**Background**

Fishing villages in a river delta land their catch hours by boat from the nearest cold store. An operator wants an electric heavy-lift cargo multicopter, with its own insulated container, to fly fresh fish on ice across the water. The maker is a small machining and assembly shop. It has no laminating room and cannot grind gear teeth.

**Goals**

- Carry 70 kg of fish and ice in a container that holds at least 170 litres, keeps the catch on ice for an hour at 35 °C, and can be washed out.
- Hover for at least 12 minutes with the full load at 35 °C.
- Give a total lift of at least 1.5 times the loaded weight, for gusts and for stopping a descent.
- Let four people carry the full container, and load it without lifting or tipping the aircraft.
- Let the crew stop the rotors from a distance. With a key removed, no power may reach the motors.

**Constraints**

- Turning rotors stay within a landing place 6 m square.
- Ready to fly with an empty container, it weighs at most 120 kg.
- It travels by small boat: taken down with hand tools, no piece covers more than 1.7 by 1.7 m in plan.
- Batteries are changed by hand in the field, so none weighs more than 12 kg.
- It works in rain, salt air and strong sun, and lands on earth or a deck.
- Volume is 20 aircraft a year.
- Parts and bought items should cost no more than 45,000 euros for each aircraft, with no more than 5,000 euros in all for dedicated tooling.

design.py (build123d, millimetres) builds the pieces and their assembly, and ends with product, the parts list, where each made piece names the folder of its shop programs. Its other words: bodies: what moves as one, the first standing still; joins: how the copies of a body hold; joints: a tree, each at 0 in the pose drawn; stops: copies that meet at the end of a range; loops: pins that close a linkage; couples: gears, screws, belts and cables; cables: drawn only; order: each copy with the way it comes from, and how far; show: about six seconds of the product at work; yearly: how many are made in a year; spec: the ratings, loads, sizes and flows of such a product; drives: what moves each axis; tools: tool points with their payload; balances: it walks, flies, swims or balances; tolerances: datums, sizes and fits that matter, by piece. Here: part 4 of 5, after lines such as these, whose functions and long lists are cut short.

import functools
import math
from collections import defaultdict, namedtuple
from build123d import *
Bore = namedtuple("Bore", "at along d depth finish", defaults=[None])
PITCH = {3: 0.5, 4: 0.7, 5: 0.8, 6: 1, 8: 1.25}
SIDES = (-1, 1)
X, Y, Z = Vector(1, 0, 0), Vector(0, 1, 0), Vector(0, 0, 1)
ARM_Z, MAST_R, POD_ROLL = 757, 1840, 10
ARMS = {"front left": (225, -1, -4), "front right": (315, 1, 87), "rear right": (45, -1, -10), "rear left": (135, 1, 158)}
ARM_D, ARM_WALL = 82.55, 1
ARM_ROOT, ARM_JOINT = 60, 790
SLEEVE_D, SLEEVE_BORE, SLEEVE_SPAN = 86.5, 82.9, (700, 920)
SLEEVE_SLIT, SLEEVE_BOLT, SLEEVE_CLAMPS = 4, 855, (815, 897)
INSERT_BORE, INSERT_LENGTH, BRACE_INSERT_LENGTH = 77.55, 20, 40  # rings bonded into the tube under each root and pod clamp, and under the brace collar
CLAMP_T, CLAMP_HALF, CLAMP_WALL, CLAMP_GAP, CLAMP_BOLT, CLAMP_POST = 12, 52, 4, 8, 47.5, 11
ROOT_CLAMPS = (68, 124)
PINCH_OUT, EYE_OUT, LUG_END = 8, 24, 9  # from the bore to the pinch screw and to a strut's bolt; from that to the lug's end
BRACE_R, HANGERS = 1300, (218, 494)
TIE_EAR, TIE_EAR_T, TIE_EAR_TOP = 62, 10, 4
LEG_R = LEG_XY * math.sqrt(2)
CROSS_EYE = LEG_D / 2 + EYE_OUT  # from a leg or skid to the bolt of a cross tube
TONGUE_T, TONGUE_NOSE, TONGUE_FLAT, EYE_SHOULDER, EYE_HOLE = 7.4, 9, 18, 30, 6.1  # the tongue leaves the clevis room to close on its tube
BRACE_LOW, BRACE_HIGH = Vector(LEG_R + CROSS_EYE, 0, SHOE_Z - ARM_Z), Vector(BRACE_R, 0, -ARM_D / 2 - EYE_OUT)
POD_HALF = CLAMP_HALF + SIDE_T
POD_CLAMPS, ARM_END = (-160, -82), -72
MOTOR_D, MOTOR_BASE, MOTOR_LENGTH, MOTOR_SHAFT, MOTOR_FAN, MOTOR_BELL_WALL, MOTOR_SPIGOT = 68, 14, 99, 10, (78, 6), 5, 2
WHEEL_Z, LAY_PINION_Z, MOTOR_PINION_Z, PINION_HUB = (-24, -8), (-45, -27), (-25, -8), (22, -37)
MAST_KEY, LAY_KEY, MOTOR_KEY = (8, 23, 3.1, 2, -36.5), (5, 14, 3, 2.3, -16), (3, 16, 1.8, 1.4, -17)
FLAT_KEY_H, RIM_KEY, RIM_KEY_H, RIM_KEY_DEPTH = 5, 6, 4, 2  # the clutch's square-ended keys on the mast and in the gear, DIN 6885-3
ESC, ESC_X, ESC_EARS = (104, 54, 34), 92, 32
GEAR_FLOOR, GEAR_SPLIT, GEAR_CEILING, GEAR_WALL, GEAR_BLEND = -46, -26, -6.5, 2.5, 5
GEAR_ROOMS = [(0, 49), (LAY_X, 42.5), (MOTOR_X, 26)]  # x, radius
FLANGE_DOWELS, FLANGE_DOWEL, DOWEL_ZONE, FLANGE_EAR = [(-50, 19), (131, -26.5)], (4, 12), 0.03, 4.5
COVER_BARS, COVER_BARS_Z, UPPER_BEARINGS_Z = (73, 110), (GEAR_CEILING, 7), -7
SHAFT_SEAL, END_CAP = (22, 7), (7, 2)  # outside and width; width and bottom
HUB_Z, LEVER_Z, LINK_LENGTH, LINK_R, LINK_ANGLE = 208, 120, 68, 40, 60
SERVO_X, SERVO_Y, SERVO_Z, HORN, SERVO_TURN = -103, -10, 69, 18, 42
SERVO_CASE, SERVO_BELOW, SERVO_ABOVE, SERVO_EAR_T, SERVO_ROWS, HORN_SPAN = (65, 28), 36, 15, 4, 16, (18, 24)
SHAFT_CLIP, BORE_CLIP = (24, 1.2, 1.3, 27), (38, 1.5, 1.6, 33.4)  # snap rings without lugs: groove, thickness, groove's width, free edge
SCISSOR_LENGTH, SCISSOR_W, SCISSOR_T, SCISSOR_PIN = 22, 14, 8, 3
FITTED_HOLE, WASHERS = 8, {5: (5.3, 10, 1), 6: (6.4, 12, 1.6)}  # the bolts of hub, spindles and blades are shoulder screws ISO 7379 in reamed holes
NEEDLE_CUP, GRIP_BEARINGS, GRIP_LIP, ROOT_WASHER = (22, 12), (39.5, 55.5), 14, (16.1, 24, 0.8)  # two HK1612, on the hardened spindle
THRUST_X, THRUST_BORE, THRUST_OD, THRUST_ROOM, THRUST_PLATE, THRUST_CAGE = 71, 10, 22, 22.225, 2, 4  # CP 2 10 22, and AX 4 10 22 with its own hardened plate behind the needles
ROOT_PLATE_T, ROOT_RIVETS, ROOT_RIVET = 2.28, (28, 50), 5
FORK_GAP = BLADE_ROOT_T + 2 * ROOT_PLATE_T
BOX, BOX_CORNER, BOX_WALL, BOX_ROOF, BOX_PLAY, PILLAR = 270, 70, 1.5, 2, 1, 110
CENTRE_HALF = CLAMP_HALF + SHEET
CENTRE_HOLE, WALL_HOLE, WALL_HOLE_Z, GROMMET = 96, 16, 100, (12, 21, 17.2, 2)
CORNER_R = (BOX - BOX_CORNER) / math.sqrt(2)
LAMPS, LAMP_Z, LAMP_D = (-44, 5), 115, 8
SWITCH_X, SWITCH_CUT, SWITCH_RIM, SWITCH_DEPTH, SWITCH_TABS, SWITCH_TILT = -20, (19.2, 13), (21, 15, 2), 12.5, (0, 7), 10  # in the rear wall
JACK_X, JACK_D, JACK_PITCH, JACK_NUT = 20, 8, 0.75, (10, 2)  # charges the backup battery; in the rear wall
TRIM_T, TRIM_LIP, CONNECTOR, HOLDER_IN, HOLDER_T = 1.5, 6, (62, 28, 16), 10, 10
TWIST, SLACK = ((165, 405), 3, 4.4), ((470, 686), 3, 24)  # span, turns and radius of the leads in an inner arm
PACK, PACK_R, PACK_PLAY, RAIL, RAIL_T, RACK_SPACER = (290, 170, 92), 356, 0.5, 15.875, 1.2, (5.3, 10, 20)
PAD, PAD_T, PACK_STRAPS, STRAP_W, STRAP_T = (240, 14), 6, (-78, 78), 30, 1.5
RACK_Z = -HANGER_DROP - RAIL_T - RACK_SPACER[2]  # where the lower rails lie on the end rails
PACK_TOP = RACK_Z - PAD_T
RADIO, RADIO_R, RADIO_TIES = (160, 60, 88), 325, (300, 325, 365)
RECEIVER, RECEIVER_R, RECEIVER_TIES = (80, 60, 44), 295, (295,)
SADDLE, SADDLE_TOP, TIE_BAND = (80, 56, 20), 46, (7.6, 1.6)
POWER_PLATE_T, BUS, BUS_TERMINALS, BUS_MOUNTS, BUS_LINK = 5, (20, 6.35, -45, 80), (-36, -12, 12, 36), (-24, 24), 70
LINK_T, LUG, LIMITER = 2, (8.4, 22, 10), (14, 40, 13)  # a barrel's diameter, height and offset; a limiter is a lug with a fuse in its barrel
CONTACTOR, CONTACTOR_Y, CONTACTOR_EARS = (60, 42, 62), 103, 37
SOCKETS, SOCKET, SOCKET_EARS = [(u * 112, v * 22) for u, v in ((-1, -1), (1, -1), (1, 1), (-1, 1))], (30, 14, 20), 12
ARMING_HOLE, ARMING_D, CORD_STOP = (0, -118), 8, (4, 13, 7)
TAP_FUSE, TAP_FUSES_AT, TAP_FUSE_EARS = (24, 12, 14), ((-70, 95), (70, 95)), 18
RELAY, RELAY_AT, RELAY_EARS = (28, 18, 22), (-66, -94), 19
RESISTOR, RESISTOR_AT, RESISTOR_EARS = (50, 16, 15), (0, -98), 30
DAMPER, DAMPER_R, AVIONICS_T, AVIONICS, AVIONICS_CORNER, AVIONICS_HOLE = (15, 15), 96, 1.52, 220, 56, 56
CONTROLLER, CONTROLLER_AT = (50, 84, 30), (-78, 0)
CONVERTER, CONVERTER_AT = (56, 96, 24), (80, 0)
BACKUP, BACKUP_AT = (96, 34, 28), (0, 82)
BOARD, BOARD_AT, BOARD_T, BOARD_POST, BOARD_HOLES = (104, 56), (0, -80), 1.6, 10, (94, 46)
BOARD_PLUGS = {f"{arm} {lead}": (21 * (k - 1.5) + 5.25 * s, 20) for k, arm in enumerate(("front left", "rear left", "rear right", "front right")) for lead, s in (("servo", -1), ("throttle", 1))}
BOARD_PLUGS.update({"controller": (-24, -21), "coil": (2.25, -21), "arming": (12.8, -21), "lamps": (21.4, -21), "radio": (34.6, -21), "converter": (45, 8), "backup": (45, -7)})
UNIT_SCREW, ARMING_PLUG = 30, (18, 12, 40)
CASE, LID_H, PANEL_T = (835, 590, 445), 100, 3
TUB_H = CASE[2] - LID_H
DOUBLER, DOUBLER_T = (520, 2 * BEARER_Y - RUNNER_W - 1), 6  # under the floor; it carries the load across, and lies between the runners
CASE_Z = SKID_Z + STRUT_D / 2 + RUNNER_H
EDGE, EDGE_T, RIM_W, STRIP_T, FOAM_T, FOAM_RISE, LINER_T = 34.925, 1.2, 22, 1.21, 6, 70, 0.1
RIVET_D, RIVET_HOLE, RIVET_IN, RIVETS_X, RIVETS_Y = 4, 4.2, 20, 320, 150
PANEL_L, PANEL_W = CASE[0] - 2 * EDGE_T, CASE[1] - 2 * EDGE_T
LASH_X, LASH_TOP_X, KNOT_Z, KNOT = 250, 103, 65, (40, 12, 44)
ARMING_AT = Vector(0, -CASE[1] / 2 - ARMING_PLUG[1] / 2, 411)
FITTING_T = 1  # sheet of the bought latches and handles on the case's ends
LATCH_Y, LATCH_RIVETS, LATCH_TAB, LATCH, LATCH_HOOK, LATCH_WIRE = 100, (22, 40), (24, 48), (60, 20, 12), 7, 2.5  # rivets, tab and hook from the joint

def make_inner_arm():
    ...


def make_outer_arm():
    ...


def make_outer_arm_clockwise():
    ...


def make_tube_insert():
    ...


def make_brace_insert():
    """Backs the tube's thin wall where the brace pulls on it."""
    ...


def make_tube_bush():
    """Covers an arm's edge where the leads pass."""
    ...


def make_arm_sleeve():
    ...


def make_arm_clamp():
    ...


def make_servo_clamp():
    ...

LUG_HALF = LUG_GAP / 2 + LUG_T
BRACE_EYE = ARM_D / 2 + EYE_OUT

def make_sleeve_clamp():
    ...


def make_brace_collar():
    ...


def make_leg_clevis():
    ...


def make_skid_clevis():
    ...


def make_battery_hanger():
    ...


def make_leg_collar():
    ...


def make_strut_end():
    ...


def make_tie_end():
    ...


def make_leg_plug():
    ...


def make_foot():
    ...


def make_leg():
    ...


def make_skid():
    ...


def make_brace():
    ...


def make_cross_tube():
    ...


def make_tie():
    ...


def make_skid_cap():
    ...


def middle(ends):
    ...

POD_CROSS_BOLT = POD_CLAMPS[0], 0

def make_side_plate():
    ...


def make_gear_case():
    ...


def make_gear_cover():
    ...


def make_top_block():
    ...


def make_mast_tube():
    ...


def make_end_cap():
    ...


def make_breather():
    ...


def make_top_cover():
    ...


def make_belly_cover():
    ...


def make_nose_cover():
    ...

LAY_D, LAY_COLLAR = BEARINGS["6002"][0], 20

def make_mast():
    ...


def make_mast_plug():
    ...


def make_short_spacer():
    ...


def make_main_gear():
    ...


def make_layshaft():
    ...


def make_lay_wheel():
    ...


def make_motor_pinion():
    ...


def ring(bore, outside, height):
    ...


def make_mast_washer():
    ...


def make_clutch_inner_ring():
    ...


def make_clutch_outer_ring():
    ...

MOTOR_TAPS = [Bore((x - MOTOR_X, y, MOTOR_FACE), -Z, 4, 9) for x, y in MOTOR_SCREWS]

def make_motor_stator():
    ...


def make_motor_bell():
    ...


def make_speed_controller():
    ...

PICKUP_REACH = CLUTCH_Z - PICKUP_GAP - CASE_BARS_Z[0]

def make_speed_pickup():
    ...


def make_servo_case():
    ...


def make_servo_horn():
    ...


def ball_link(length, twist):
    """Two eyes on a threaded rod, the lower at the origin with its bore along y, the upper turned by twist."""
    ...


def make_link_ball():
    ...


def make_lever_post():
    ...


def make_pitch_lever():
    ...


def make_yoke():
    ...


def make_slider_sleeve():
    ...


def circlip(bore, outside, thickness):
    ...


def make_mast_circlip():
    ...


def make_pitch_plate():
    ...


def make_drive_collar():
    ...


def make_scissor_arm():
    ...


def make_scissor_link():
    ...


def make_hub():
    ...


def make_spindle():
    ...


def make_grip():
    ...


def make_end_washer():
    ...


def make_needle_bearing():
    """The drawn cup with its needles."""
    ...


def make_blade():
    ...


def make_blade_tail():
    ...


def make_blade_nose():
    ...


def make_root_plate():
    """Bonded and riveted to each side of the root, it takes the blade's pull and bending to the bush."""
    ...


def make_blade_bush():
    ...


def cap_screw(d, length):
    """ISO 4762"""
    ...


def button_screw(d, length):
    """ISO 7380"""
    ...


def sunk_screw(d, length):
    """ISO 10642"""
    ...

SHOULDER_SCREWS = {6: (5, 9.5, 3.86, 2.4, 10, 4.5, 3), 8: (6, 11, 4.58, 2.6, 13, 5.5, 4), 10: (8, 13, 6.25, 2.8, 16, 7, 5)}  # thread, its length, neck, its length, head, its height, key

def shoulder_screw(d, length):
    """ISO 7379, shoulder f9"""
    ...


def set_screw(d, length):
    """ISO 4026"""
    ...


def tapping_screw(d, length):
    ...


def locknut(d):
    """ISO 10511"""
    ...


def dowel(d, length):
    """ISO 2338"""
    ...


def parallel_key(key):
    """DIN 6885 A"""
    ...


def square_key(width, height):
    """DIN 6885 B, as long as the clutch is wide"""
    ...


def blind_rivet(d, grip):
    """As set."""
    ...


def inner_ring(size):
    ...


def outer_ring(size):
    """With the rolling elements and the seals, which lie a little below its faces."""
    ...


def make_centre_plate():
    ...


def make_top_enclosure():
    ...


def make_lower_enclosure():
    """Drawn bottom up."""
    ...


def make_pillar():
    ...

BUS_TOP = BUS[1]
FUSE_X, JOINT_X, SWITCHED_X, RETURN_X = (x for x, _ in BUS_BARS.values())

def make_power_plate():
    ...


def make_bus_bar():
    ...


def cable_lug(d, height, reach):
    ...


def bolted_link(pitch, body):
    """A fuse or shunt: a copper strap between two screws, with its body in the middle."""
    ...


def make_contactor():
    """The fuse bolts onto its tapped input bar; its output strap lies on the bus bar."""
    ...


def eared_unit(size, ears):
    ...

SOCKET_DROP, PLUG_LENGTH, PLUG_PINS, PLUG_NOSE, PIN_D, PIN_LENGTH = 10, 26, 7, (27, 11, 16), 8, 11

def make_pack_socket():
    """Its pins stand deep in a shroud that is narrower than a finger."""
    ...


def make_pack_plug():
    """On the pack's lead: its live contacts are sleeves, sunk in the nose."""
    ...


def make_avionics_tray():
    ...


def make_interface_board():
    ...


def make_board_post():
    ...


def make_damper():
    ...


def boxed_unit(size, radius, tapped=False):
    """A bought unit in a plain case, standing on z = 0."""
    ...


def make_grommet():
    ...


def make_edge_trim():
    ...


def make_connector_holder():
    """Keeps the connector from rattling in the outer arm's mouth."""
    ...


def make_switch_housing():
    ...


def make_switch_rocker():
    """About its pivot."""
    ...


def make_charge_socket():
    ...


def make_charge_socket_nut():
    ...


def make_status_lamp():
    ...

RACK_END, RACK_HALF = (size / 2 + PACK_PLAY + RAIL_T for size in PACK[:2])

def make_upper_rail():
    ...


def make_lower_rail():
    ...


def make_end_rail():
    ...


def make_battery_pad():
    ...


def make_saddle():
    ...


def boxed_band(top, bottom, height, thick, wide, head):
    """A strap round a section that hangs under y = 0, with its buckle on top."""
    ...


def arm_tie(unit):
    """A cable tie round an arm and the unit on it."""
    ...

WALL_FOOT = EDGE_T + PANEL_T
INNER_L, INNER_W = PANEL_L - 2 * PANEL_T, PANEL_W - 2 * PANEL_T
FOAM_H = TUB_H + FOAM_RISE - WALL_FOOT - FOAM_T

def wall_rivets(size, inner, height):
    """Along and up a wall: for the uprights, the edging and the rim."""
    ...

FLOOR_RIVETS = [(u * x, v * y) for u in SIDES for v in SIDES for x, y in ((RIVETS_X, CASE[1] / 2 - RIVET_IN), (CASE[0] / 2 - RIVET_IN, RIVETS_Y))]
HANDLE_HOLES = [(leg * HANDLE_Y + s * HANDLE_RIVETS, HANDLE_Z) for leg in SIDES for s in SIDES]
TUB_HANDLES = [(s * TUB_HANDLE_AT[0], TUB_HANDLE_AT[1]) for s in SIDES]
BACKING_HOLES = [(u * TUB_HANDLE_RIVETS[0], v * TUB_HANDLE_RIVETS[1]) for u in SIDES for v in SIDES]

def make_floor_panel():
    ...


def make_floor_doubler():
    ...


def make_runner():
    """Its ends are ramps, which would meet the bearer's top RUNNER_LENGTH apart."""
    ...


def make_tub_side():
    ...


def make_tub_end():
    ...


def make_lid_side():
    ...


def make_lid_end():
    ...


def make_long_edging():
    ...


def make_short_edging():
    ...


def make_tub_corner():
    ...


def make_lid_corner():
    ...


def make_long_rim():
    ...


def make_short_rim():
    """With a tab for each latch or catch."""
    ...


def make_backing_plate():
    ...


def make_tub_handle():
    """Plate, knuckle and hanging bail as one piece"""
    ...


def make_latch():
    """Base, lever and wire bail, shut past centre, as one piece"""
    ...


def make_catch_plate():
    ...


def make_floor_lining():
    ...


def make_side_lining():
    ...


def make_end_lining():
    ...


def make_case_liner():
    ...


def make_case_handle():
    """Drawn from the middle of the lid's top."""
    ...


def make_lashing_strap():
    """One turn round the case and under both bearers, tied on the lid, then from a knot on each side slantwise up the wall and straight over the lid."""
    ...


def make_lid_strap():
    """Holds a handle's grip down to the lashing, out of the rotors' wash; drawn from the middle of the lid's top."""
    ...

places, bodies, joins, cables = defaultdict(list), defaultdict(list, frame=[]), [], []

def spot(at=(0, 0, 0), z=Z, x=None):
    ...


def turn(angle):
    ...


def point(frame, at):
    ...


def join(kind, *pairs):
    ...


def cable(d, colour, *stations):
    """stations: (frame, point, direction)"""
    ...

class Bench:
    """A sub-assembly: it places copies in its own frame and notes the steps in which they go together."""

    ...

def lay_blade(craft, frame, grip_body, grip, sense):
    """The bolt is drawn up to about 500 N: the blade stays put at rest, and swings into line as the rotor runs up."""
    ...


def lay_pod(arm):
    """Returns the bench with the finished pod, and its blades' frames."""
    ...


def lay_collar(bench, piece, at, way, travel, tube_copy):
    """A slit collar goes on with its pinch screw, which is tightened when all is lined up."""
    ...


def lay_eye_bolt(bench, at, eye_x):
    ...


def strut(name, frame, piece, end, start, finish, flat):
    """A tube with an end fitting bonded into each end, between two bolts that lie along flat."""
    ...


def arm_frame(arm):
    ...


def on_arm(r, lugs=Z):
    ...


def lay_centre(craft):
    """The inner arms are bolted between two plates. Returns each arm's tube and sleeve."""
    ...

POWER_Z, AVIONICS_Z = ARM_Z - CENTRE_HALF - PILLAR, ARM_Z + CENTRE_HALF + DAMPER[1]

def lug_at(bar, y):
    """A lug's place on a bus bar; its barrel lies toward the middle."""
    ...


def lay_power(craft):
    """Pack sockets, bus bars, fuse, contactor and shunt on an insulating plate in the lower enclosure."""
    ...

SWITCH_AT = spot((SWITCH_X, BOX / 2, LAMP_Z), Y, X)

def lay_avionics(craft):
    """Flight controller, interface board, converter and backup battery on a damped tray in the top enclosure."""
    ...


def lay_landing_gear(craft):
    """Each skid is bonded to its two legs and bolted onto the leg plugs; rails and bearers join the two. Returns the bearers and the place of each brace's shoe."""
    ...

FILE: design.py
def lay_outer_arm(craft, arm, sleeve, shoe):
    """Tie to the next arm, outer tube, brace and pod. Returns the pod's frame and its blades' frames."""
    here = Bench(arm, arm_frame(arm))
    here.steps = craft.steps
    ears = Vector(LEG_R, TIE_EAR, TIE_EAR_TOP + TONGUE_T / 2), Vector(TIE_EAR, LEG_R, TIE_EAR_TOP + TONGUE_T / 2)
    here.take(strut(f"{arm} tie", here.frame, "Tie", "Tie end", *ears, Z), Z)
    here.screw("Cap screw M6x16", [ear + Z * TONGUE_T / 2 for ear in ears], Z)
    clamps = [here.put("Sleeve clamp", on_arm(r), X, 200) for r in SLEEVE_CLAMPS]
    bench = Bench(f"{arm} outer arm", here.frame)
    sense = ARMS[arm][1]
    across, pod_bolt = Y.rotate(Axis.X, sense * POD_ROLL), MAST_R + POD_CROSS_BOLT[0]
    outer, holder = bench.put("Outer arm" if sense > 0 else "Outer arm clockwise", on_arm(ARM_JOINT)), bench.put("Connector holder", on_arm(ARM_JOINT + HOLDER_IN), -X)
    join("glue", (holder, outer), (bench.put("Arm connector", Pos(ARM_JOINT, 0, -CONNECTOR[2] / 2), -X), holder))  # plug and socket as one piece; only the socket is bonded
    join("glue", (bench.put("Brace insert", on_arm(BRACE_R - BRACE_INSERT_LENGTH / 2), X, 500), outer))  # pushed in from the pod's end, before the other two
    inserts = [bench.put("Tube insert", on_arm(r, across), X) for r in (pod_bolt - INSERT_LENGTH / 2, MAST_R + ARM_END - INSERT_LENGTH)]
    join("glue", *[(insert, outer) for insert in inserts])
    join("press", (bench.put("Tube bush", spot((MAST_R + ARM_END, 0, 0), -X), X), inserts[1]))
    here.take(bench, X, 200)
    here.screw("Cap screw M6x100", [(SLEEVE_BOLT, SLEEVE_D / 2, 0)], Y, 120)
    here.screw("Locknut M6", [(SLEEVE_BOLT, -SLEEVE_D / 2, 0)], -Y)
    here.screw("Cap screw M5x25", [(r, -LUG_HALF, SLEEVE_D / 2 + PINCH_OUT) for r in SLEEVE_CLAMPS], -Y, 40)
    join("clamp", *[(clamp, sleeve) for clamp in clamps])
    lay_collar(here, "Brace collar", on_arm(BRACE_R, -Z), X, 600, outer)
    here.take(strut(f"{arm} brace", here.frame, "Brace", "Strut end", BRACE_LOW, BRACE_HIGH, Y), X - Z, 40)
    lay_eye_bolt(here, on_arm(BRACE_R, -Z), BRACE_EYE)
    lay_eye_bolt(craft, shoe, CROSS_EYE)
    pod, blades = lay_pod(arm)
    here.take(pod, X, 300)
    for piece, s in (("Cap screw M5x120", 1), ("Locknut M5", -1)):
        here.screw(piece, [X * pod_bolt + s * across * POD_HALF], s * across, 130)
    join("clamp", *[(f"Servo clamp-{len(places['Servo clamp']) - k}", outer) for k in (0, 1)])
    return pod.frame, blades


def lay_pack(craft, arm):
    here = Bench(arm, arm_frame(arm))
    here.steps = craft.steps
    pack = here.put("Battery pack", spot((PACK_R, 0, PACK_TOP), -Z, X), -Z, 100)
    rails = [f"Lower rail-{2 * list(ARMS).index(arm) + k}" for k in (1, 2)]
    for x in PACK_STRAPS:
        strap = here.put("Pack strap", spot((PACK_R + x, 0, RACK_Z + RAIL_T), X, Y), in_place="tied")
        join("tie", *[(strap, held) for held in (pack, *rails)])  # drawn tight by its cam buckle


def lay_arm_unit(craft, arm, inner, piece, r, ties):
    """A radio unit on a saddle, tied to the top of an inner arm."""
    here = Bench(arm, arm_frame(arm))
    here.steps = craft.steps
    saddle = here.put("Saddle", spot((middle((ties[0], ties[-1])), 0, 0), X, Y), Z)
    unit = here.put(piece, Pos(r, 0, SADDLE_TOP), Z)
    join("glue", (saddle, inner), (unit, saddle))
    for x in ties:
        tie = here.put(f"{piece} tie", spot((x, 0, 0), X, Y), in_place="tied")
        join("tie", (tie, unit), (tie, inner))


def lay_tray(name, frame, height):
    """Tub or lid: five panels riveted to their edging."""
    bench = Bench(name.lower(), frame)
    floor = bench.put("Floor panel", Pos(0, -PANEL_W / 2, EDGE_T))
    faces = [(s * way, piece, size, depth, rivet) for way, piece, size, depth, rivet in ((Y, "side", CASE[0], CASE[1], RIVETS_X), (X, "end", CASE[1], CASE[0], RIVETS_Y)) for s in SIDES]
    walls = [bench.put(f"{name} {piece}", spot(out * (depth / 2 - WALL_FOOT) + Z * WALL_FOOT, out, Z.cross(out)), out) for out, piece, _, depth, _ in faces]
    for out, piece, size, depth, rivet in faces:
        length, along = "Long" if piece == "side" else "Short", Z.cross(out)
        bench.put(f"{length} edging", spot(out * depth / 2, along, -out), out - Z)
        bench.put(f"{length} rim", spot(out * (depth / 2 - EDGE_T) + Z * (height - RIM_W), out, along), out)
        bench.put(f"{name} corner", spot(out * depth / 2 + along * size / 2, Z, -out), out + along)
    for out, piece, size, depth, rivet in faces:
        along = Z.cross(out)
        rivets = wall_rivets(size, rivet, height)
        if (name, piece) == ("Tub", "end"):
            for x, z in TUB_HANDLES:
                at = spot(out * (depth / 2 - EDGE_T) + along * x + Z * z, out, along)
                handle = bench.put("Tub handle", at, out)
                bench.put("Backing plate", at * Pos(0, 0, -PANEL_T - STRIP_T), -out)
                join("stake", *[(rivet, handle) for rivet in bench.screw("Long rivet", [point(at, (u, v, FITTING_T)) for u, v in BACKING_HOLES], out, 20)])
        bench.screw("Rivet", [out * depth / 2 + along * x + Z * z for x, z in rivets], out, 20)
    bench.screw("Rivet", [(x, y, 0) for x, y in FLOOR_RIVETS], -Z, 20)
    for out in (-X, X) if name == "Lid" else ():
        handle = bench.put("Case handle", spot(z=-Z, x=out), out, 200)
        join("stake", *[(rivet, handle) for rivet in bench.screw("Rivet", [out * CASE[0] / 2 + Y * y + Z * z for y, z in HANDLE_HOLES], out, 40)])
    lining = bench.put("Floor lining", Pos(0, -INNER_W / 2, WALL_FOOT), Z, height + 30)
    join("glue", (lining, floor))
    if name == "Tub":
        join("glue", (bench.put("Floor doubler", Pos(0, -DOUBLER[1] / 2, EDGE_T - DOUBLER_T), -Z), floor))
        for (out, piece, _, depth, _), panel in zip(faces, walls):
            at = spot(out * (depth / 2 - WALL_FOOT - FOAM_T) + Z * (WALL_FOOT + FOAM_T), out, Z.cross(out))
            join("glue", (bench.put(f"{piece.title()} lining", at, Z, height + 30), panel))
        join("rests", (bench.put("Case liner", Pos(0, 0, WALL_FOOT + FOAM_T), Z, FOAM_H + 10), lining))  # lifts out for washing
    return bench


def lay_latches(case):
    """Two at each end; each is hooked over its catch and riveted with the lid pressed home."""
    for out in (-X, X):
        for s in SIDES:
            at = spot(out * (CASE[0] / 2 - EDGE_T + STRIP_T) + Y * s * LATCH_Y + Z * TUB_H, out, Z.cross(out))
            for piece, side, how in (("Catch plate", at * turn(180), {"way": out}), ("Latch", at, {"path": [[0, 0, LATCH_WIRE], list(out * 30)]})):
                case.put(piece, side, **how)
                case.screw("Long rivet", [point(side, (0, -back, FITTING_T)) for back in LATCH_RIVETS], out, 30)


def lay_case(craft, bearers):
    """The case slides in over a skid, on the runners."""
    case = lay_tray("Tub", Pos(0, 0, CASE_Z), TUB_H)
    case.take(lay_tray("Lid", spot((0, 0, CASE_Z + CASE[2]), -Z, X), LID_H), Z)
    lay_latches(case)
    craft.take(case, X, 1100)
    for angle, handle in ((0, "Case handle-2"), (180, "Case handle-1")):
        strap = craft.put("Lashing strap", Pos(0, 0, CASE_Z) * turn(angle) * Pos(LASH_X, 0, 0), in_place="tied")
        join("tie", *[(strap, held) for held in (*bearers, *(f"Long edging-{k}" for k in (1, 2, 3, 4)))])
        stay = craft.put("Lid strap", Pos(0, 0, CASE_Z + CASE[2]) * turn(angle), in_place="tied")
        join("tie", (stay, handle))
        join("sew", (stay, strap))


craft = Bench("aircraft", Location())
roots = lay_centre(craft)
sockets = lay_power(craft)
bearers, shoes = lay_landing_gear(craft)
pods = {arm: lay_outer_arm(craft, arm, roots[arm][1], shoes[arm]) for arm in ARMS}
lay_avionics(craft)
lay_arm_unit(craft, "front right", roots["front right"][0], "Radio", RADIO_R, RADIO_TIES)
lay_arm_unit(craft, "rear left", roots["rear left"][0], "Receiver", RECEIVER_R, RECEIVER_TIES)
for arm, (_, blades) in pods.items():
    lay_pack(craft, arm)
    for blade in blades:
        lay_blade(craft, *blade, ARMS[arm][1])
plugs = [craft.place("Pack plug", Pos(x, y, POWER_Z - SOCKET_DROP)) for x, y in SOCKETS]
craft.step(plugs, -Z, 40)
join("press", *zip(plugs, sockets))  # held by their sprung contacts, and pulled by hand
lay_case(craft, bearers)
craft.put("Arming plug", Pos(ARMING_AT), -Y, 60)  # hangs on its lead; switch and key as one piece


# ======================================================================== Wiring
# 88.8 V, 250 A in the loaded hover, 520 A for seconds: four packs in parallel > sockets > pack bars > fuse 400 A > contactor > motor bars >
#   a fuse of 150 A and a pair of 16 mm2 for each arm (130 A) > speed controller > three phases > motor; back through the shunt.
#   Two 5 A fuses behind the main fuse feed the converter, and the precharge relay and resistor that bridge the contactor.
# 12 V, 15 A: the converter's ORing output, or the backup battery through its switch and two diodes > four servos (3 A, fused with 5 A),
#   both coils, lamps and radio. The backup battery is charged through its socket, and the flight controller reads its voltage.
# 5 V, 1 A: the board's regulator > flight controller > receiver, pack monitors and shunt sensor.
# Signals: flight controller > board > a lead to each servo and each speed controller; each speed pickup > its speed controller's governor.
# Arming: the key feeds the precharge relay and the contactor's coil; with it out, both are open and the arms are dead.
# Stop: the radio's latched RUN output switches the contactor's transistor, past the flight controller. The key goes in and comes out
#   with RUN off, when the rotors cannot turn.
# Each arm's leads part at a connector in its joint, with 250 of slack in the inner arm. The power pair is twisted where it passes under
#   the compass, and its wires lie side by side in the slack. All run in one braided sleeve, which is left out

WORLD = Location()
POWER_D, LEAD_D, WIRE_D = 8.5, 4, 3
SPARE_LOOP = [((175, 40, 95), Y), ((150, 150, 66), Y - X / 2), ((185, 215, 58), X), ((222, 140, 60), -Y), ((218, 36, 66), -Y)]  # of the receiver's lead, toward the front left arm
POLES = (("plus", "red", -1), ("minus", "black", 1))  # and the side of the pack bars
LUG_TOP, BOARD_TOP, UNIT_FOOT = POWER_Z + BUS_TOP + LUG[1], AVIONICS_Z + BOARD_POST + BOARD_T, AVIONICS_Z + AVIONICS_T


def board_plug(name):
    x, y = BOARD_PLUGS[name]
    return WORLD, (BOARD_AT[0] + x, BOARD_AT[1] + y, BOARD_TOP), Z


def entering(station):
    frame, at, way = station
    return frame, at, -way


def lug_top(bar, y):
    _, height, reach = LIMITER if bar == "motor plus" else LUG
    return WORLD, (lug_at(bar, y) * Pos(reach, 0, POWER_Z + height)).position, Z


def controller_top(x, y):
    return WORLD, (CONTROLLER_AT[0] + x, CONTROLLER_AT[1] + y, UNIT_FOOT + CONTROLLER[2]), Z


def down_the_middle(x, y, low):
    """Through the avionics tray and both centre plates."""
    return [(WORLD, (x, y, z), -Z) for z in (AVIONICS_Z + 22, low)]


def coil(frame, ends, turns, radius, start, z=0):
    """Turns along an arm at the height z, from the angle start."""
    step = (ends[1] - ends[0]) / (4 * turns)
    spokes = [(Y * radius).rotate(Axis.X, start + 90 * k) for k in range(4 * turns + 1)]
    return [(frame, X * (ends[0] + k * step) + Z * z + spoke, X * step + X.cross(spoke) * math.pi / 2) for k, spoke in enumerate(spokes)]


def wire_arm(arm, terminal):
    frame, pod = arm_frame(arm), pods[arm][0]
    inlet, deck = ESC_X - ESC[0] / 2, COVER_BARS_Z[1]

    def through_the_arm(d, colour, y, z, high, start, turns, end):
        """To the connector, and from there past the sleeve's bolt and over the pod's."""
        pin = lambda s: (frame, (ARM_JOINT + s * CONNECTOR[0] / 2, 0.6 * y, z / 4), X)
        cable(d, colour, *start, (frame, (ROOT_CLAMPS[1], y, z), X), *turns, pin(-1))
        cable(d, colour, pin(1), (frame, (SLEEVE_BOLT, y, z), X), *[(pod, (x, y, high), X) for x in (POD_CROSS_BOLT[0], ARM_END - 20)], *end)

    for (pole, colour, _), s in zip(POLES, SIDES):
        lug = lug_top(f"motor {pole}", terminal)
        through_the_arm(POWER_D, colour, 7.5 * s, -15, 13, [lug, (WORLD, (lug[1].X, 0.6 * terminal, ARM_Z - 75), Z)], coil(frame, *TWIST, 90 - 90 * s, -20) + coil(frame, *SLACK, 320 + 25 * s),
                        [(pod, (-20, 26 * s, deck + 8), X), (pod, (inlet, 20 * s, deck + 15), X)])
    for s, name, end in ((-1, "servo", [(pod, (-52, -24, 48), Z - Y / 2), (pod, (middle(POD_CLAMPS) + SERVO_CASE[0] / 2, SERVO_Y - 27, SERVO_Z), -X)]),
                         (1, "throttle", [(pod, (-5, 22, deck + 23), X), (pod, (inlet, 10, deck + 21), X)])):
        through_the_arm(LEAD_D, "black", 8 * s, 15, 26, [board_plug(f"{arm} {name}"), *[(frame, (16, 6 * s, z), -Z) for z in (AVIONICS_Z - ARM_Z + 28, CLAMP_HALF)]],
                        [(frame, (TWIST[0][1], 8 * s, 20), X), *coil(frame, *SLACK, 140 - 14 * s)], end)


def wire_pack(arm, socket):
    frame, (x, y), side = arm_frame(arm), socket, -ARMS[arm][1]
    for pole, colour, bar_side in POLES:
        pin, near = x + bar_side * PLUG_PINS, bar_side * x > 0
        across = bar_side * math.copysign(PLUG_PINS, y)
        cable(POWER_D, colour, (frame, (PACK_R - PACK[0] / 2, -across, PACK_TOP - 53), -X), (frame, (168, -across, PACK_TOP - 98), -Z), (WORLD, (pin, y, POWER_Z - SOCKET_DROP - PLUG_LENGTH), Z))
        lug = entering(lug_top(f"pack {pole}", math.copysign(BUS_TERMINALS[2 if near else 3], y)))
        over = [] if near else [(WORLD, (0, math.copysign(24, y), LUG_TOP + 46 + 6 * bar_side), bar_side * X)]
        cable(POWER_D, colour, (WORLD, (pin, y, POWER_Z + SOCKET[2]), Z), *over, lug)
    cable(LEAD_D, "grey", controller_top(math.copysign(12, x), math.copysign(28, y)), *through_the_wall(arm, 3 * side), (frame, (235, 42 * side, 70), X - Z / 2), (frame, (420, 52 * side, 22), X - Z / 6),
          (frame, (535, 56 * side, -62), -Z), (frame, (PACK_R + PACK[0] / 2, 50 * side, PACK_TOP - 30), -X))


def through_the_wall(arm, y):
    return [(arm_frame(arm), (CORNER_R + x, y, WALL_HOLE_Z), X) for x in (-8, 6)]


def wire_centre():
    screw_top, low = POWER_Z + BUS_TOP + LINK_T + 6, ARM_Z - CENTRE_HALF - 10
    fused, common = (WORLD, (JOINT_X, BUS_LINK, screw_top), Z), (WORLD, (RETURN_X, -BUS_LINK, screw_top), Z)
    poles = lambda at, size, half: [(WORLD, (at[0] + half * s, at[1], POWER_Z + size[2]), Z) for s in SIDES]
    (tap_out, tap_in), (spur_in, spur_out) = (poles(at, TAP_FUSE, 7) for at in TAP_FUSES_AT)
    relay, resistor = poles(RELAY_AT, RELAY, 9), poles(RESISTOR_AT, RESISTOR, 18)
    cable(WIRE_D, "red", fused, (WORLD, (-44, 82, screw_top + 20), Y / 2 - X), entering(tap_in))
    cable(WIRE_D, "red", fused, (WORLD, (20, 68, screw_top + 32), X), entering(spur_in))
    for colour, start, s in (("red", tap_out, 1), ("black", common, -1)):
        riser = [entering(station) for station in down_the_middle(5, 3 * s, low)[:0:-1]] + [(WORLD, (5, 3 * s, AVIONICS_Z - 5), Z)]
        cable(WIRE_D, colour, start, *riser, (WORLD, (CONVERTER_AT[0] - CONVERTER[0] / 2, 3 * s, UNIT_FOOT + 16), X))
    cable(WIRE_D, "red", spur_out, (WORLD, (48, -20, screw_top + 22), -Y), (WORLD, (-20, -76, screw_top + 40), -X), entering(relay[0]))
    cable(WIRE_D, "red", relay[1], (WORLD, (-38, RELAY_AT[1], screw_top + 24), X), entering(resistor[0]))
    cable(WIRE_D, "red", resistor[1], (WORLD, (42, -20, screw_top + 28), Y), (WORLD, (SWITCHED_X, BUS_LINK, screw_top), -Z))
    cable(LEAD_D, "black", board_plug("coil"), *down_the_middle(0, 7, low), (WORLD, (0, CONTACTOR_Y - CONTACTOR[1] / 2, POWER_Z + 40), Y))
    cable(LEAD_D, "black", board_plug("coil"), *down_the_middle(-6, -6, low), (WORLD, (*RELAY_AT, POWER_Z + RELAY[2]), -Z))
    cable(WIRE_D, "grey", controller_top(18, 0), *down_the_middle(-6, 0, low), (WORLD, (middle((JOINT_X, RETURN_X)), -BUS_LINK, POWER_Z + BUS_TOP + 10), -Z))
    x, y = ARMING_HOLE
    cable(LEAD_D, "black", board_plug("arming"), *down_the_middle(0, -7, low), (WORLD, (x, -62, POWER_Z + 52), -Y), *[(WORLD, (x, y, POWER_Z + z), -Z) for z in (12, -20)],
          (WORLD, (x, -CASE[1] / 2 + 12, CASE_Z + CASE[2] + 5), -Y), (WORLD, (x, ARMING_AT.Y, CASE_Z + CASE[2] - 14), -Z), (WORLD, ARMING_AT + Z * ARMING_PLUG[2], -Z))
    cable(7, "black", (WORLD, (CONVERTER_AT[0] + 10, -CONVERTER[1] / 2, UNIT_FOOT + 14), -Y), (WORLD, (70, -76, BOARD_TOP + 36), Z / 3 - X), entering(board_plug("converter")))
    backup_lead = lambda x: (WORLD, (BACKUP_AT[0] + x, BACKUP_AT[1], UNIT_FOOT + BACKUP[2]), Z)
    tabs = [(Pos(0, 0, ARM_Z) * SWITCH_AT, (x, 0, -SWITCH_DEPTH - 7.5), -Z) for x in SWITCH_TABS]
    cable(WIRE_D, "red", backup_lead(SWITCH_X), entering(tabs[0]))
    for colour, start, x in (("red", tabs[1], 36), ("black", backup_lead(30), 42)):
        cable(WIRE_D, colour, start, (WORLD, (x, -30, BOARD_TOP + 42), -Y), entering(board_plug("backup")))
    for colour, s in (("red", -1), ("black", 1)):
        cable(2, colour, (WORLD, (JACK_X + 1.5 * s, BOX / 2 - 13, ARM_Z + LAMP_Z), -Y), entering(backup_lead(JACK_X + 1.5 * s)))
    cable(6, "grey", controller_top(0, -36), entering(board_plug("controller")))
    for x in LAMPS:
        cable(2, "black", board_plug("lamps"), (WORLD, (x + 8, -BOX / 2 + 44, ARM_Z + LAMP_Z), -X), (WORLD, (x, -BOX / 2 + 14, ARM_Z + LAMP_Z), -Y))
    for start, arm, r, unit, spare in ((board_plug("radio"), "front right", RADIO_R, RADIO, ()), (controller_top(0, 36), "rear left", RECEIVER_R, RECEIVER, SPARE_LOOP)):
        spare = [(arm_frame(arm), at, way) for at, way in spare]
        cable(5, "grey", start, *through_the_wall(arm, 3), *spare, (arm_frame(arm), (r - unit[0] / 2, 0, SADDLE_TOP + unit[2] / 2), X))


for arm, terminal in zip(("front left", "front right", "rear left", "rear right"), BUS_TERMINALS):
    wire_arm(arm, terminal)
for arm, socket in zip(ARMS, SOCKETS):
    wire_pack(arm, socket)
wire_centre()


def copies(piece, shape):
    return [at * shape for at in places[piece]]


if __name__ == "__main__":
    assembly = Compound(children=[
        *copies("Inner arm", make_inner_arm()),  # Inner arm
        *copies("Outer arm", make_outer_arm()),  # Outer arm
        *copies("Outer arm clockwise", make_outer_arm_clockwise()),  # Outer arm clockwise
        *copies("Tube insert", make_tube_insert()),  # Tube insert
        *copies("Brace insert", make_brace_insert()),  # Brace insert
        *copies("Arm sleeve", make_arm_sleeve()),  # Arm sleeve
        *copies("Arm clamp", make_arm_clamp()),  # Arm clamp
        *copies("Servo clamp", make_servo_clamp()),  # Servo clamp
        *copies("Sleeve clamp", make_sleeve_clamp()),  # Sleeve clamp
        *copies("Brace collar", make_brace_collar()),  # Brace collar
        *copies("Leg collar", make_leg_collar()),  # Leg collar
        *copies("Battery hanger", make_battery_hanger()),  # Battery hanger
        *copies("Leg clevis", make_leg_clevis()),  # Leg clevis
        *copies("Leg plug", make_leg_plug()),  # Leg plug
        *copies("Leg", make_leg()),  # Leg
        *copies("Skid", make_skid()),  # Skid
        *copies("Brace", make_brace()),  # Brace
        *copies("Cross tube", make_cross_tube()),  # Cross tube
        *copies("Tie", make_tie()),  # Tie
        *copies("Tie end", make_tie_end()),  # Tie end
        *copies("Side plate", make_side_plate()),  # Side plate
        *copies("Centre plate", make_centre_plate()),  # Centre plate
        *copies("Top block", make_top_block()),  # Top block
        *copies("Gear cover", make_gear_cover()),  # Gear cover
        *copies("Gear case", make_gear_case()),  # Gear case
        *copies("Lever post", make_lever_post()),  # Lever post
        *copies("Yoke", make_yoke()),  # Yoke
        *copies("Pitch lever", make_pitch_lever()),  # Pitch lever
        *copies("Skid clevis", make_skid_clevis()),  # Skid clevis
        *copies("Foot", make_foot()),  # Foot
        *copies("Strut end", make_strut_end()),  # Strut end
        *copies("Mast tube", make_mast_tube()),  # Mast tube
        *copies("Short spacer", make_short_spacer()),  # Short spacer
        *copies("Pitch plate", make_pitch_plate()),  # Pitch plate
        *copies("Drive collar", make_drive_collar()),  # Drive collar
        *copies("Scissor arm", make_scissor_arm()),  # Scissor arm
        *copies("Scissor link", make_scissor_link()),  # Scissor link
        *copies("Hub", make_hub()),  # Hub
        *copies("Grip", make_grip()),  # Grip
        *copies("Upper rail", make_upper_rail()),  # Upper rail
        *copies("Lower rail", make_lower_rail()),  # Lower rail
        *copies("End rail", make_end_rail()),  # End rail
        *copies("Avionics tray", make_avionics_tray()),  # Avionics tray
        *copies("Mast", make_mast()),  # Mast
        *copies("Spindle", make_spindle()),  # Spindle
        *copies("Layshaft", make_layshaft()),  # Layshaft
        *copies("Motor pinion", make_motor_pinion()),  # Motor pinion
        *copies("Main gear", make_main_gear()),  # Main gear
        *copies("Lay wheel", make_lay_wheel()),  # Lay wheel
        *copies("Mast washer", make_mast_washer()),  # Mast washer
        *copies("End washer", make_end_washer()),  # End washer
        *copies("Slider sleeve", make_slider_sleeve()),  # Slider sleeve
        *copies("Blade bush", make_blade_bush()),  # Blade bush
        *copies("Blade", make_blade()),  # Blade
        *copies("Blade tail", make_blade_tail()),  # Blade tail
        *copies("Blade nose", make_blade_nose()),  # Blade nose
        *copies("Root plate", make_root_plate()),  # Root plate
        *copies("Top cover", make_top_cover()),  # Top cover
        *copies("Belly cover", make_belly_cover()),  # Belly cover
        *copies("Nose cover", make_nose_cover()),  # Nose cover
        *copies("Top enclosure", make_top_enclosure()),  # Top enclosure
        *copies("Lower enclosure", make_lower_enclosure()),  # Lower enclosure
        *copies("Saddle", make_saddle()),  # Saddle
        *copies("Power plate", make_power_plate()),  # Power plate
        *copies("Bus bar", make_bus_bar()),  # Bus bar
        *copies("Interface board", make_interface_board()),  # Interface board
        *copies("Floor panel", make_floor_panel()),  # Floor panel
        *copies("Floor doubler", make_floor_doubler()),  # Floor doubler
        *copies("Runner", make_runner()),  # Runner
        *copies("Tub side", make_tub_side()),  # Tub side
        *copies("Tub end", make_tub_end()),  # Tub end
        *copies("Lid side", make_lid_side()),  # Lid side
        *copies("Lid end", make_lid_end()),  # Lid end
        *copies("Long edging", make_long_edging()),  # Long edging
        *copies("Short edging", make_short_edging()),  # Short edging
        *copies("Tub corner", make_tub_corner()),  # Tub corner
        *copies("Lid corner", make_lid_corner()),  # Lid corner
        *copies("Long rim", make_long_rim()),  # Long rim
        *copies("Short rim", make_short_rim()),  # Short rim
        *copies("Backing plate", make_backing_plate()),  # Backing plate
        *copies("Floor lining", make_floor_lining()),  # Floor lining
        *copies("Side lining", make_side_lining()),  # Side lining
        *copies("End lining", make_end_lining()),  # End lining
        *copies("Battery pad", make_battery_pad()),  # Battery pad
        *copies("Connector holder", make_connector_holder()),  # Connector holder
        *copies("Motor stator", make_motor_stator()),  # Motor stator
        *copies("Motor bell", make_motor_bell()),  # Motor bell
        *copies("Speed controller", make_speed_controller()),  # Speed controller
        *copies("Speed pickup", make_speed_pickup()),  # Speed pickup
        *copies("Clutch outer ring", make_clutch_outer_ring()),  # Clutch outer ring
        *copies("Clutch inner ring", make_clutch_inner_ring()),  # Clutch inner ring
        *copies("Needle bearing", make_needle_bearing()),  # Needle bearing
        *copies("Shaft seal", ring(MOTOR_SHAFT, *SHAFT_SEAL)),  # Shaft seal
        *copies("End cap", make_end_cap()),  # End cap
        *copies("Breather", make_breather()),  # Breather
        *copies("Switch housing", make_switch_housing()),  # Switch housing
        *copies("Switch rocker", make_switch_rocker()),  # Switch rocker
        *copies("Root washer", ring(*ROOT_WASHER)),  # Root washer
        *copies("Mast plug", make_mast_plug()),  # Mast plug
        *copies("Tube bush", make_tube_bush()),  # Tube bush
        *copies("Tap fuse", eared_unit(TAP_FUSE, TAP_FUSE_EARS)),  # Tap fuse
        *copies("Cord stop", ring(*CORD_STOP)),  # Cord stop
        *copies("Edge trim", make_edge_trim()),  # Edge trim
        *copies("Arm connector", boxed_unit(CONNECTOR, 3)),  # Arm connector
        *copies("Case liner", make_case_liner()),  # Case liner
        *copies("Key 8x15", square_key(MAST_KEY[0], FLAT_KEY_H)),  # Key 8x15
        *copies("Key 6x15", square_key(RIM_KEY, RIM_KEY_H)),  # Key 6x15
        *copies("Servo case", make_servo_case()),  # Servo case
        *copies("Servo horn", make_servo_horn()),  # Servo horn
        *copies("Push rod", ball_link(LEVER_Z - SERVO_Z, 0)),  # Push rod
        *copies("Pitch link", ball_link(LINK_LENGTH, 90 - LINK_ANGLE)),  # Pitch link
        *copies("Pitch link clockwise", ball_link(LINK_LENGTH, LINK_ANGLE - 90)),  # Pitch link clockwise
        *copies("Push rod ball", make_link_ball()),  # Push rod ball
        *copies("Pitch link ball", make_link_ball()),  # Pitch link ball
        *copies("Bearing 6004 outer ring", outer_ring("6004")),  # Bearing 6004 outer ring
        *copies("Bearing 6004 inner ring", inner_ring("6004")),  # Bearing 6004 inner ring
        *copies("Bearing 6003 outer ring", outer_ring("6003")),  # Bearing 6003 outer ring
        *copies("Bearing 6003 inner ring", inner_ring("6003")),  # Bearing 6003 inner ring
        *copies("Bearing 6002 outer ring", outer_ring("6002")),  # Bearing 6002 outer ring
        *copies("Bearing 6002 inner ring", inner_ring("6002")),  # Bearing 6002 inner ring
        *copies("Bearing 6900 outer ring", outer_ring("6900")),  # Bearing 6900 outer ring
        *copies("Bearing 6900 inner ring", inner_ring("6900")),  # Bearing 6900 inner ring
        *copies("Bearing 6805 outer ring", outer_ring("6805")),  # Bearing 6805 outer ring
        *copies("Bearing 6805 inner ring", inner_ring("6805")),  # Bearing 6805 inner ring
        *copies("Thrust race", ring(THRUST_BORE + 0.1, THRUST_OD, THRUST_PLATE)),  # Thrust race
        *copies("Thrust needles", ring(THRUST_BORE, THRUST_OD - 0.2, THRUST_CAGE)),  # Thrust needles
        *copies("Mast circlip", make_mast_circlip()),  # Mast circlip
        *copies("Layshaft shim", ring(LAY_D + 0.1, 20, UPPER_BEARINGS_Z - WHEEL_Z[1])),  # Layshaft shim
        *copies("Shaft snap ring", circlip(SHAFT_CLIP[0], SHAFT_CLIP[3], SHAFT_CLIP[1])),  # Shaft snap ring
        *copies("Bore snap ring", circlip(BORE_CLIP[3], BORE_CLIP[0], BORE_CLIP[1])),  # Bore snap ring
        *copies("Key 5x14", parallel_key(LAY_KEY)),  # Key 5x14
        *copies("Key 3x16", parallel_key(MOTOR_KEY)),  # Key 3x16
        *copies("Skid cap", make_skid_cap()),  # Skid cap
        *copies("Battery pack", boxed_unit(PACK, 6)),  # Battery pack
        *copies("Pack strap", boxed_band(2 * RACK_HALF, PACK[1], RAIL_T + PAD_T + PACK[2], STRAP_T, STRAP_W, 6)),  # Pack strap
        *copies("Rack spacer", ring(*RACK_SPACER)),  # Rack spacer
        *copies("Pack socket", make_pack_socket()),  # Pack socket
        *copies("Pack plug", make_pack_plug()),  # Pack plug
        *copies("Cable lug", cable_lug(*LUG)),  # Cable lug
        *copies("Arm fuse", cable_lug(*LIMITER)),  # Arm fuse
        *copies("Main fuse", bolted_link(JOINT_X - FUSE_X, 24)),  # Main fuse
        *copies("Current shunt", bolted_link(RETURN_X - JOINT_X, 50)),  # Current shunt
        *copies("Contactor", make_contactor()),  # Contactor
        *copies("Precharge resistor", eared_unit(RESISTOR, RESISTOR_EARS)),  # Precharge resistor
        *copies("Precharge relay", eared_unit(RELAY, RELAY_EARS)),  # Precharge relay
        *copies("Charge socket", make_charge_socket()),  # Charge socket
        *copies("Charge socket nut", make_charge_socket_nut()),  # Charge socket nut
        *copies("Pillar", make_pillar()),  # Pillar
        *copies("Damper", make_damper()),  # Damper
        *copies("Flight controller", boxed_unit(CONTROLLER, 4, tapped=True)),  # Flight controller
        *copies("Converter", boxed_unit(CONVERTER, 3, tapped=True)),  # Converter
        *copies("Backup battery", boxed_unit(BACKUP, 3)),  # Backup battery
        *copies("Backup tie", boxed_band(BACKUP[1], BACKUP[1], BACKUP[2] + AVIONICS_T, TIE_BAND[1], TIE_BAND[0], 4)),  # Backup tie
        *copies("Board post", make_board_post()),  # Board post
        *copies("Status lamp", make_status_lamp()),  # Status lamp
        *copies("Grommet", make_grommet()),  # Grommet
        *copies("Arming plug", boxed_unit(ARMING_PLUG, 3)),  # Arming plug
        *copies("Radio", boxed_unit(RADIO, 4)),  # Radio
        *copies("Receiver", boxed_unit(RECEIVER, 4)),  # Receiver
        *copies("Radio tie", arm_tie(RADIO)),  # Radio tie
        *copies("Receiver tie", arm_tie(RECEIVER)),  # Receiver tie
        *copies("Rivet", blind_rivet(RIVET_D, STRIP_T + PANEL_T)),  # Rivet

        *copies("Long rivet", blind_rivet(RIVET_D, FITTING_T + STRIP_T + PANEL_T)),  # Long rivet
        *copies("Sleeve rivet", blind_rivet(RIVET_D, (SLEEVE_D - ARM_D) / 2 + ARM_WALL + 0.1)),  # Sleeve rivet
        *copies("Rack rivet", blind_rivet(RIVET_D, 2 * RAIL_T)),  # Rack rivet
        *copies("Root rivet", blind_rivet(ROOT_RIVET, FORK_GAP)),  # Root rivet
        *copies("Case handle", make_case_handle()),  # Case handle
        *copies("Tub handle", make_tub_handle()),  # Tub handle
        *copies("Latch", make_latch()),  # Latch
        *copies("Catch plate", make_catch_plate()),  # Catch plate
        *copies("Lashing strap", make_lashing_strap()),  # Lashing strap
        *copies("Lid strap", make_lid_strap()),  # Lid strap
        *copies("Cap screw M3x8", cap_screw(3, 8)),  # Cap screw M3x8
        *copies("Cap screw M4x16", cap_screw(4, 16)),  # Cap screw M4x16
        *copies("Cap screw M4x20", cap_screw(4, 20)),  # Cap screw M4x20
        *copies("Cap screw M4x30", cap_screw(4, 30)),  # Cap screw M4x30
        *copies("Cap screw M5x25", cap_screw(5, 25)),  # Cap screw M5x25
        *copies("Cap screw M5x70", cap_screw(5, 70)),  # Cap screw M5x70
        *copies("Cap screw M5x120", cap_screw(5, 120)),  # Cap screw M5x120
        *copies("Cap screw M6x8", cap_screw(6, 8)),  # Cap screw M6x8
        *copies("Cap screw M6x14", cap_screw(6, 14)),  # Cap screw M6x14
        *copies("Cap screw M6x16", cap_screw(6, 16)),  # Cap screw M6x16
        *copies("Cap screw M6x25", cap_screw(6, 25)),  # Cap screw M6x25
        *copies("Cap screw M6x55", cap_screw(6, 55)),  # Cap screw M6x55
        *copies("Cap screw M6x100", cap_screw(6, 100)),  # Cap screw M6x100
        *copies("Shoulder screw 6x25", shoulder_screw(6, 25)),  # Shoulder screw 6x25
        *copies("Shoulder screw 8x35", shoulder_screw(8, 35)),  # Shoulder screw 8x35
        *copies("Shoulder screw 10x12", shoulder_screw(10, 12)),  # Shoulder screw 10x12
        *copies("Button screw M4x6", button_screw(4, 6)),  # Button screw M4x6
        *copies("Button screw M4x10", button_screw(4, 10)),  # Button screw M4x10
        *copies("Button screw M4x12", button_screw(4, 12)),  # Button screw M4x12
        *copies("Button screw M4x16", button_screw(4, 16)),  # Button screw M4x16
        *copies("Button screw M5x12", button_screw(5, 12)),  # Button screw M5x12
        *copies("Button screw M5x16", button_screw(5, 16)),  # Button screw M5x16
        *copies("Button screw M5x30", button_screw(5, 30)),  # Button screw M5x30
        *copies("Button screw M8x16", button_screw(8, 16)),  # Button screw M8x16
        *copies("Sunk screw M3x16", sunk_screw(3, 16)),  # Sunk screw M3x16
        *copies("Sunk screw M4x10", sunk_screw(4, 10)),  # Sunk screw M4x10
        *copies("Sunk screw M4x16", sunk_screw(4, 16)),  # Sunk screw M4x16
        *copies("Sunk screw M5x16", sunk_screw(5, 16)),  # Sunk screw M5x16
        *copies("Set screw M5x6", set_screw(5, 6)),  # Set screw M5x6
        *copies("Tapping screw 3.5x13", tapping_screw(3.5, 13)),  # Tapping screw 3.5x13
        *copies("Locknut M3", locknut(3)),  # Locknut M3
        *copies("Locknut M4", locknut(4)),  # Locknut M4
        *copies("Locknut M5", locknut(5)),  # Locknut M5
        *copies("Locknut M6", locknut(6)),  # Locknut M6
        *copies("Washer M5", ring(*WASHERS[5])),  # Washer M5
        *copies("Washer M6", ring(*WASHERS[6])),  # Washer M6
        *copies("Dowel 3x14", dowel(SCISSOR_PIN, SCISSOR_W)),  # Dowel 3x14
        *copies("Dowel 4x12", dowel(4, 12)),  # Dowel 4x12
        *copies("Dowel 5x60", dowel(5, 60)),  # Dowel 5x60
    ])


# ======================================================================== Product
# Output, with 70 kg in the case (178 kg in all) and the rotors at 1080 rpm (motors 8200):
#   hover, 446 N a rotor at 8 degrees of pitch: 42 N m at the mast, 4.9 kW at the motor, about 14 minutes; at 35 C with 3 % download 44 N m and 5.1 kW;
#   1.8 times the weight, 830 N at 13 degrees: 93 N m and 10.9 kW, where the speed controller limits the current; the last degree is for thin air.
# Each blade pulls 5.2 kN, bends its spindle with 43 N m in the hover and 80 at the peak (225 MPa), and needs 2 N m to pitch; it is free of flutter to 2100 rpm.

AL6061, AL7075, AL5052 = "aluminium 6061-T6", "aluminium 7075-T6", "aluminium 5052-H32"
BLACK, GREY, BRIGHT, SHELL, CASE_BLUE = "black anodised", "dark grey anodised", "aluminium", "#1c1c1e paint", "#0b4f9c paint"
MOTOR = "brushless outrunner motor 68 x 99, 120 KV, for 24 cells, 6.2 kW continuous, 11 kW peak, shaft 10, spigot 22"
SERVO = "brushless servo 65 x 28 with horn, 12 V 3 A, 8 N m"
NEEDLES, SPRAGS = "needle thrust bearing AX 4 10 22, cage and hardened plate in one, with its second race CP 2 10 22", "one-way clutch bearing CSK25PP, 25 x 52 x 15, 85 N m rated, 170 peak"
SWITCH = "snap-in rocker switch for a cut-out of 19.2 x 13, one pole, 16 A"
TOP_BEARING, YOKE_BEARING = "sealed ball bearing 6004 2RS, 20 x 42 x 12", "sealed ball bearing 6805 2RS, 25 x 37 x 7"
PUSH_ROD, PITCH_LINK = "ball link rod M4, 51 between centres", "ball link rod M4, 68 between centres"


def made(folder, material, finish):
    return {"folder": folder, "material": material, "finish": finish}


def bought(name, material, finish, grams, **more):
    return {"bought": name, "material": material, "finish": finish, "grams": grams, **more}


def thread(d, start, end, male=False, pitch=None):
    return {"male": male, "d": d, "pitch": pitch or PITCH[d], "from": list(start), "to": list(end)}


def bought_shoulder_screw(d, length, grams):
    size, run, _, relief, *_ = SHOULDER_SCREWS[d]
    return bought(f"shoulder screw ISO 7379 {d} x {length}, M{size}, class 12.9", "alloy steel", "blackened steel", grams, threads=[thread(size, (0, 0, -length - relief), (0, 0, -length - run), male=True)])


def tapped(holes):
    return [thread(hole.d, hole.at, Vector(hole.at) + hole.along * hole.depth) for hole in holes]


def dowelled(side):
    """The dowels' holes in the half of the gear case that lies to one side of the flange, from that flange and the mast's passage."""
    passage = (GEAR_FLOOR if side < 0 else GEAR_CEILING) + side * GEAR_WALL / 2
    return {"datums": [[0, GEAR_ROOMS[0][1] + GEAR_WALL / 2, GEAR_SPLIT], [0, 0, passage]],
            "features": [{"at": [x, y, GEAR_SPLIT + side * FLANGE_DOWEL[1] / 4], "position": DOWEL_ZONE} for x, y in FLANGE_DOWELS]}


def rotors(angle):
    return {f"{arm} rotor": sense * angle for arm, (_, sense, _) in ARMS.items()}


def servos(*angles):
    return {f"{arm} servo": angle for arm, angle in zip(ARMS, angles)}


UNIT_THREADS = tapped([Bore((0, s * UNIT_SCREW, 0), Z, 4, 7) for s in SIDES])

product = {
    "name": "Heavy-lift cargo quadcopter with variable-pitch rotors",
    "yearly": 20,
    "pieces": {
        "Inner arm": made("inner_arm", AL6061, BLACK),
        "Outer arm": made("outer_arm", AL6061, BLACK),
        "Outer arm clockwise": made("outer_arm_clockwise", AL6061, BLACK),
        "Tube insert": made("tube_insert", AL6061, BRIGHT),
        "Brace insert": made("brace_insert", AL6061, BRIGHT),
        "Arm sleeve": made("arm_sleeve", AL6061, BLACK),
        "Arm clamp": made("arm_clamp", AL6061, BLACK),
        "Servo clamp": made("servo_clamp", AL6061, BLACK),
        "Sleeve clamp": made("sleeve_clamp", AL6061, BLACK),
        "Brace collar": made("brace_collar", AL6061, BLACK),
        "Leg collar": made("leg_collar", AL6061, BLACK),
        "Battery hanger": made("battery_hanger", AL6061, BLACK),
        "Leg clevis": made("leg_clevis", AL6061, BLACK),
        "Leg plug": made("leg_plug", AL6061, BLACK),
        "Leg": made("leg", AL6061, BLACK),
        "Skid": made("skid", AL6061, BLACK),
        "Brace": made("brace", AL6061, BLACK),
        "Cross tube": made("cross_tube", AL6061, BLACK),
        "Tie": made("tie", AL6061, BLACK),
        "Tie end": made("tie_end", AL6061, BLACK),
        "Side plate": made("side_plate", AL6061, BLACK),
        "Centre plate": made("centre_plate", AL6061, BLACK),
        "Top block": made("top_block", AL6061, BLACK),
        "Gear cover": made("gear_cover", AL6061, BLACK),
        "Gear case": made("gear_case", AL6061, BLACK),
        "Lever post": made("lever_post", AL6061, BLACK),
        "Yoke": made("yoke", AL6061, BLACK),
        "Pitch lever": made("pitch_lever", AL7075, BLACK),
        "Skid clevis": made("skid_clevis", AL6061, BRIGHT),
        "Foot": made("foot", AL6061, BRIGHT),
        "Strut end": made("strut_end", AL6061, BRIGHT),
        "Mast tube": made("mast_tube", AL6061, BRIGHT),
        "Short spacer": made("short_spacer", "stainless steel 303", "stainless steel"),
        "Pitch plate": made("pitch_plate", AL6061, BRIGHT),
        "Drive collar": made("drive_collar", AL6061, BLACK),
        "Scissor arm": made("scissor_arm", AL7075, BRIGHT),
        "Scissor link": made("scissor_link", AL7075, BLACK),
        "Hub": made("hub", AL7075, BRIGHT),
        "Grip": made("grip", AL7075, BRIGHT),
        "Upper rail": made("upper_rail", "aluminium 6063-T6", GREY),
        "Lower rail": made("lower_rail", "aluminium 6063-T6", GREY),
        "End rail": made("end_rail", "aluminium 6063-T6", GREY),
        "Avionics tray": made("avionics_tray", AL5052, BLACK),
        "Mast": made("mast", "alloy steel 42CrMo4", "nickel"),
        "Spindle": made("spindle", "case-hardening steel 16MnCr5", "blackened steel"),
        "Layshaft": made("layshaft", "case-hardening steel 16MnCr5", "blackened steel"),
        "Motor pinion": made("motor_pinion", "case-hardening steel 16MnCr5", "blackened steel"),
        "Main gear": made("main_gear", "case-hardening steel 16MnCr5", "blackened steel"),
        "Lay wheel": made("lay_wheel", "case-hardening steel 16MnCr5", "blackened steel"),
        "Mast washer": made("mast_washer", "stainless steel 303", "stainless steel"),
        "End washer": made("end_washer", "stainless steel 303", "stainless steel"),
        "Slider sleeve": made("slider_sleeve", "phosphor bronze", "bronze"),
        "Blade bush": made("blade_bush", "phosphor bronze", "bronze"),
        "Blade": made("blade", "ash", "white paint"),
        "Blade tail": made("blade_tail", "cedar", "white paint"),
        "Blade nose": made("blade_nose", "brass C360", "white paint"),
        "Root plate": made("root_plate", AL7075, BRIGHT),
        "Top cover": made("top_cover", "resin", SHELL),
        "Belly cover": made("belly_cover", "resin", SHELL),
        "Nose cover": made("nose_cover", "resin", SHELL),
        "Top enclosure": made("top_enclosure", "ASA", SHELL),
        "Lower enclosure": made("lower_enclosure", "ASA", SHELL),
        "Saddle": made("saddle", "ASA", SHELL),
        "Power plate": made("power_plate", "phenolic laminate", "brown plastic"),
        "Bus bar": made("bus_bar", "copper", "tin"),
        "Interface board": made("interface_board", "FR4", "green plastic"),
        "Floor panel": made("floor_panel", "plywood", CASE_BLUE),
        "Floor doubler": made("floor_doubler", "plywood", CASE_BLUE),
        "Runner": made("runner", "ash", "black paint"),
        "Tub side": made("tub_side", "plywood", CASE_BLUE),
        "Tub end": made("tub_end", "plywood", CASE_BLUE),
        "Lid side": made("lid_side", "plywood", CASE_BLUE),
        "Lid end": made("lid_end", "plywood", CASE_BLUE),
        "Long edging": made("long_edging", "aluminium 6063-T6", BRIGHT),
        "Short edging": made("short_edging", "aluminium 6063-T6", BRIGHT),
        "Tub corner": made("tub_corner", "aluminium 6063-T6", BRIGHT),
        "Lid corner": made("lid_corner", "aluminium 6063-T6", BRIGHT),
        "Long rim": made("long_rim", AL5052, BRIGHT),
        "Short rim": made("short_rim", AL5052, BRIGHT),
        "Backing plate": made("backing_plate", AL5052, BRIGHT),
        "Floor lining": made("floor_lining", "foam", "white foam"),
        "Side lining": made("side_lining", "foam", "white foam"),
        "End lining": made("end_lining", "foam", "white foam"),
        "Battery pad": made("battery_pad", "foam", "black foam"),
        "Connector holder": made("connector_holder", "foam", "black foam"),
        "Motor stator": bought(MOTOR, "aluminium, iron and copper", "black paint", 900, threads=tapped(MOTOR_TAPS)),
        "Motor bell": bought(MOTOR, "steel and magnets", "black paint", 640),
        "Speed controller": bought("brushless speed controller for 24 cells, 160 A, with governor and soft start", "aluminium", "black anodised", 320),
        "Speed pickup": bought("oil-tight Hall gear-tooth sensor M8 with sealing washer, 5 V", "brass", "nickel", 15, threads=[thread(8, (0, 0, 0), (0, 0, -PICKUP_REACH), male=True)]),
        "Clutch outer ring": bought(SPRAGS, "bearing steel", "bright steel", 88),
        "Clutch inner ring": bought(SPRAGS, "bearing steel", "bright steel", 52),
        "Needle bearing": bought("drawn cup needle roller bearing HK1612, 16 x 22 x 12", "bearing steel", "bright steel", 12),
        "Shaft seal": bought("radial shaft seal 10 x 22 x 7, FKM", "rubber FKM", "brown rubber", 4),
        "End cap": bought("sealing end cap EC 35 x 7, NBR", "rubber NBR", "black rubber", 7),
        "Breather": bought("gearbox breather and filler plug M8 with filter", "aluminium", "aluminium", 3, threads=[thread(8, (0, 0, 0), (0, 0, -8), male=True)]),
        "Switch housing": bought(SWITCH, "pa66", "black plastic", 3),
        "Switch rocker": bought(SWITCH, "pa66", "black plastic", 1),
        "Root washer": bought("PTFE washer 16 x 24 x 0.8", "PTFE", "white plastic", 0.4),
        "Mast plug": bought("blanking plug for a bore of 12.5", "rubber", "black rubber", 1.7),
        "Tube bush": bought("open push-in end bush for a tube of 77.5 inside", "rubber", "black rubber", 7),
        "Tap fuse": bought("fuse holder with a fuse 5 A 125 V DC", "PA6", "black plastic", 8),
        "Cord stop": bought("clamp-on strain relief collar for a cable of 4", "PA6", "black plastic", 1),
        "Edge trim": bought("rubber U-channel edge trim for 2 mm sheet, 300 long", "rubber", "black rubber", 10),
        "Arm connector": bought("keyed in-line plug and socket, 2 poles 150 A and 4 signal poles", "PA6", "black plastic", 32),
        "Case liner": bought("watertight food-grade polyethylene box liner, 0.1 thick", "LDPE", "white plastic", 140, flexible=True),
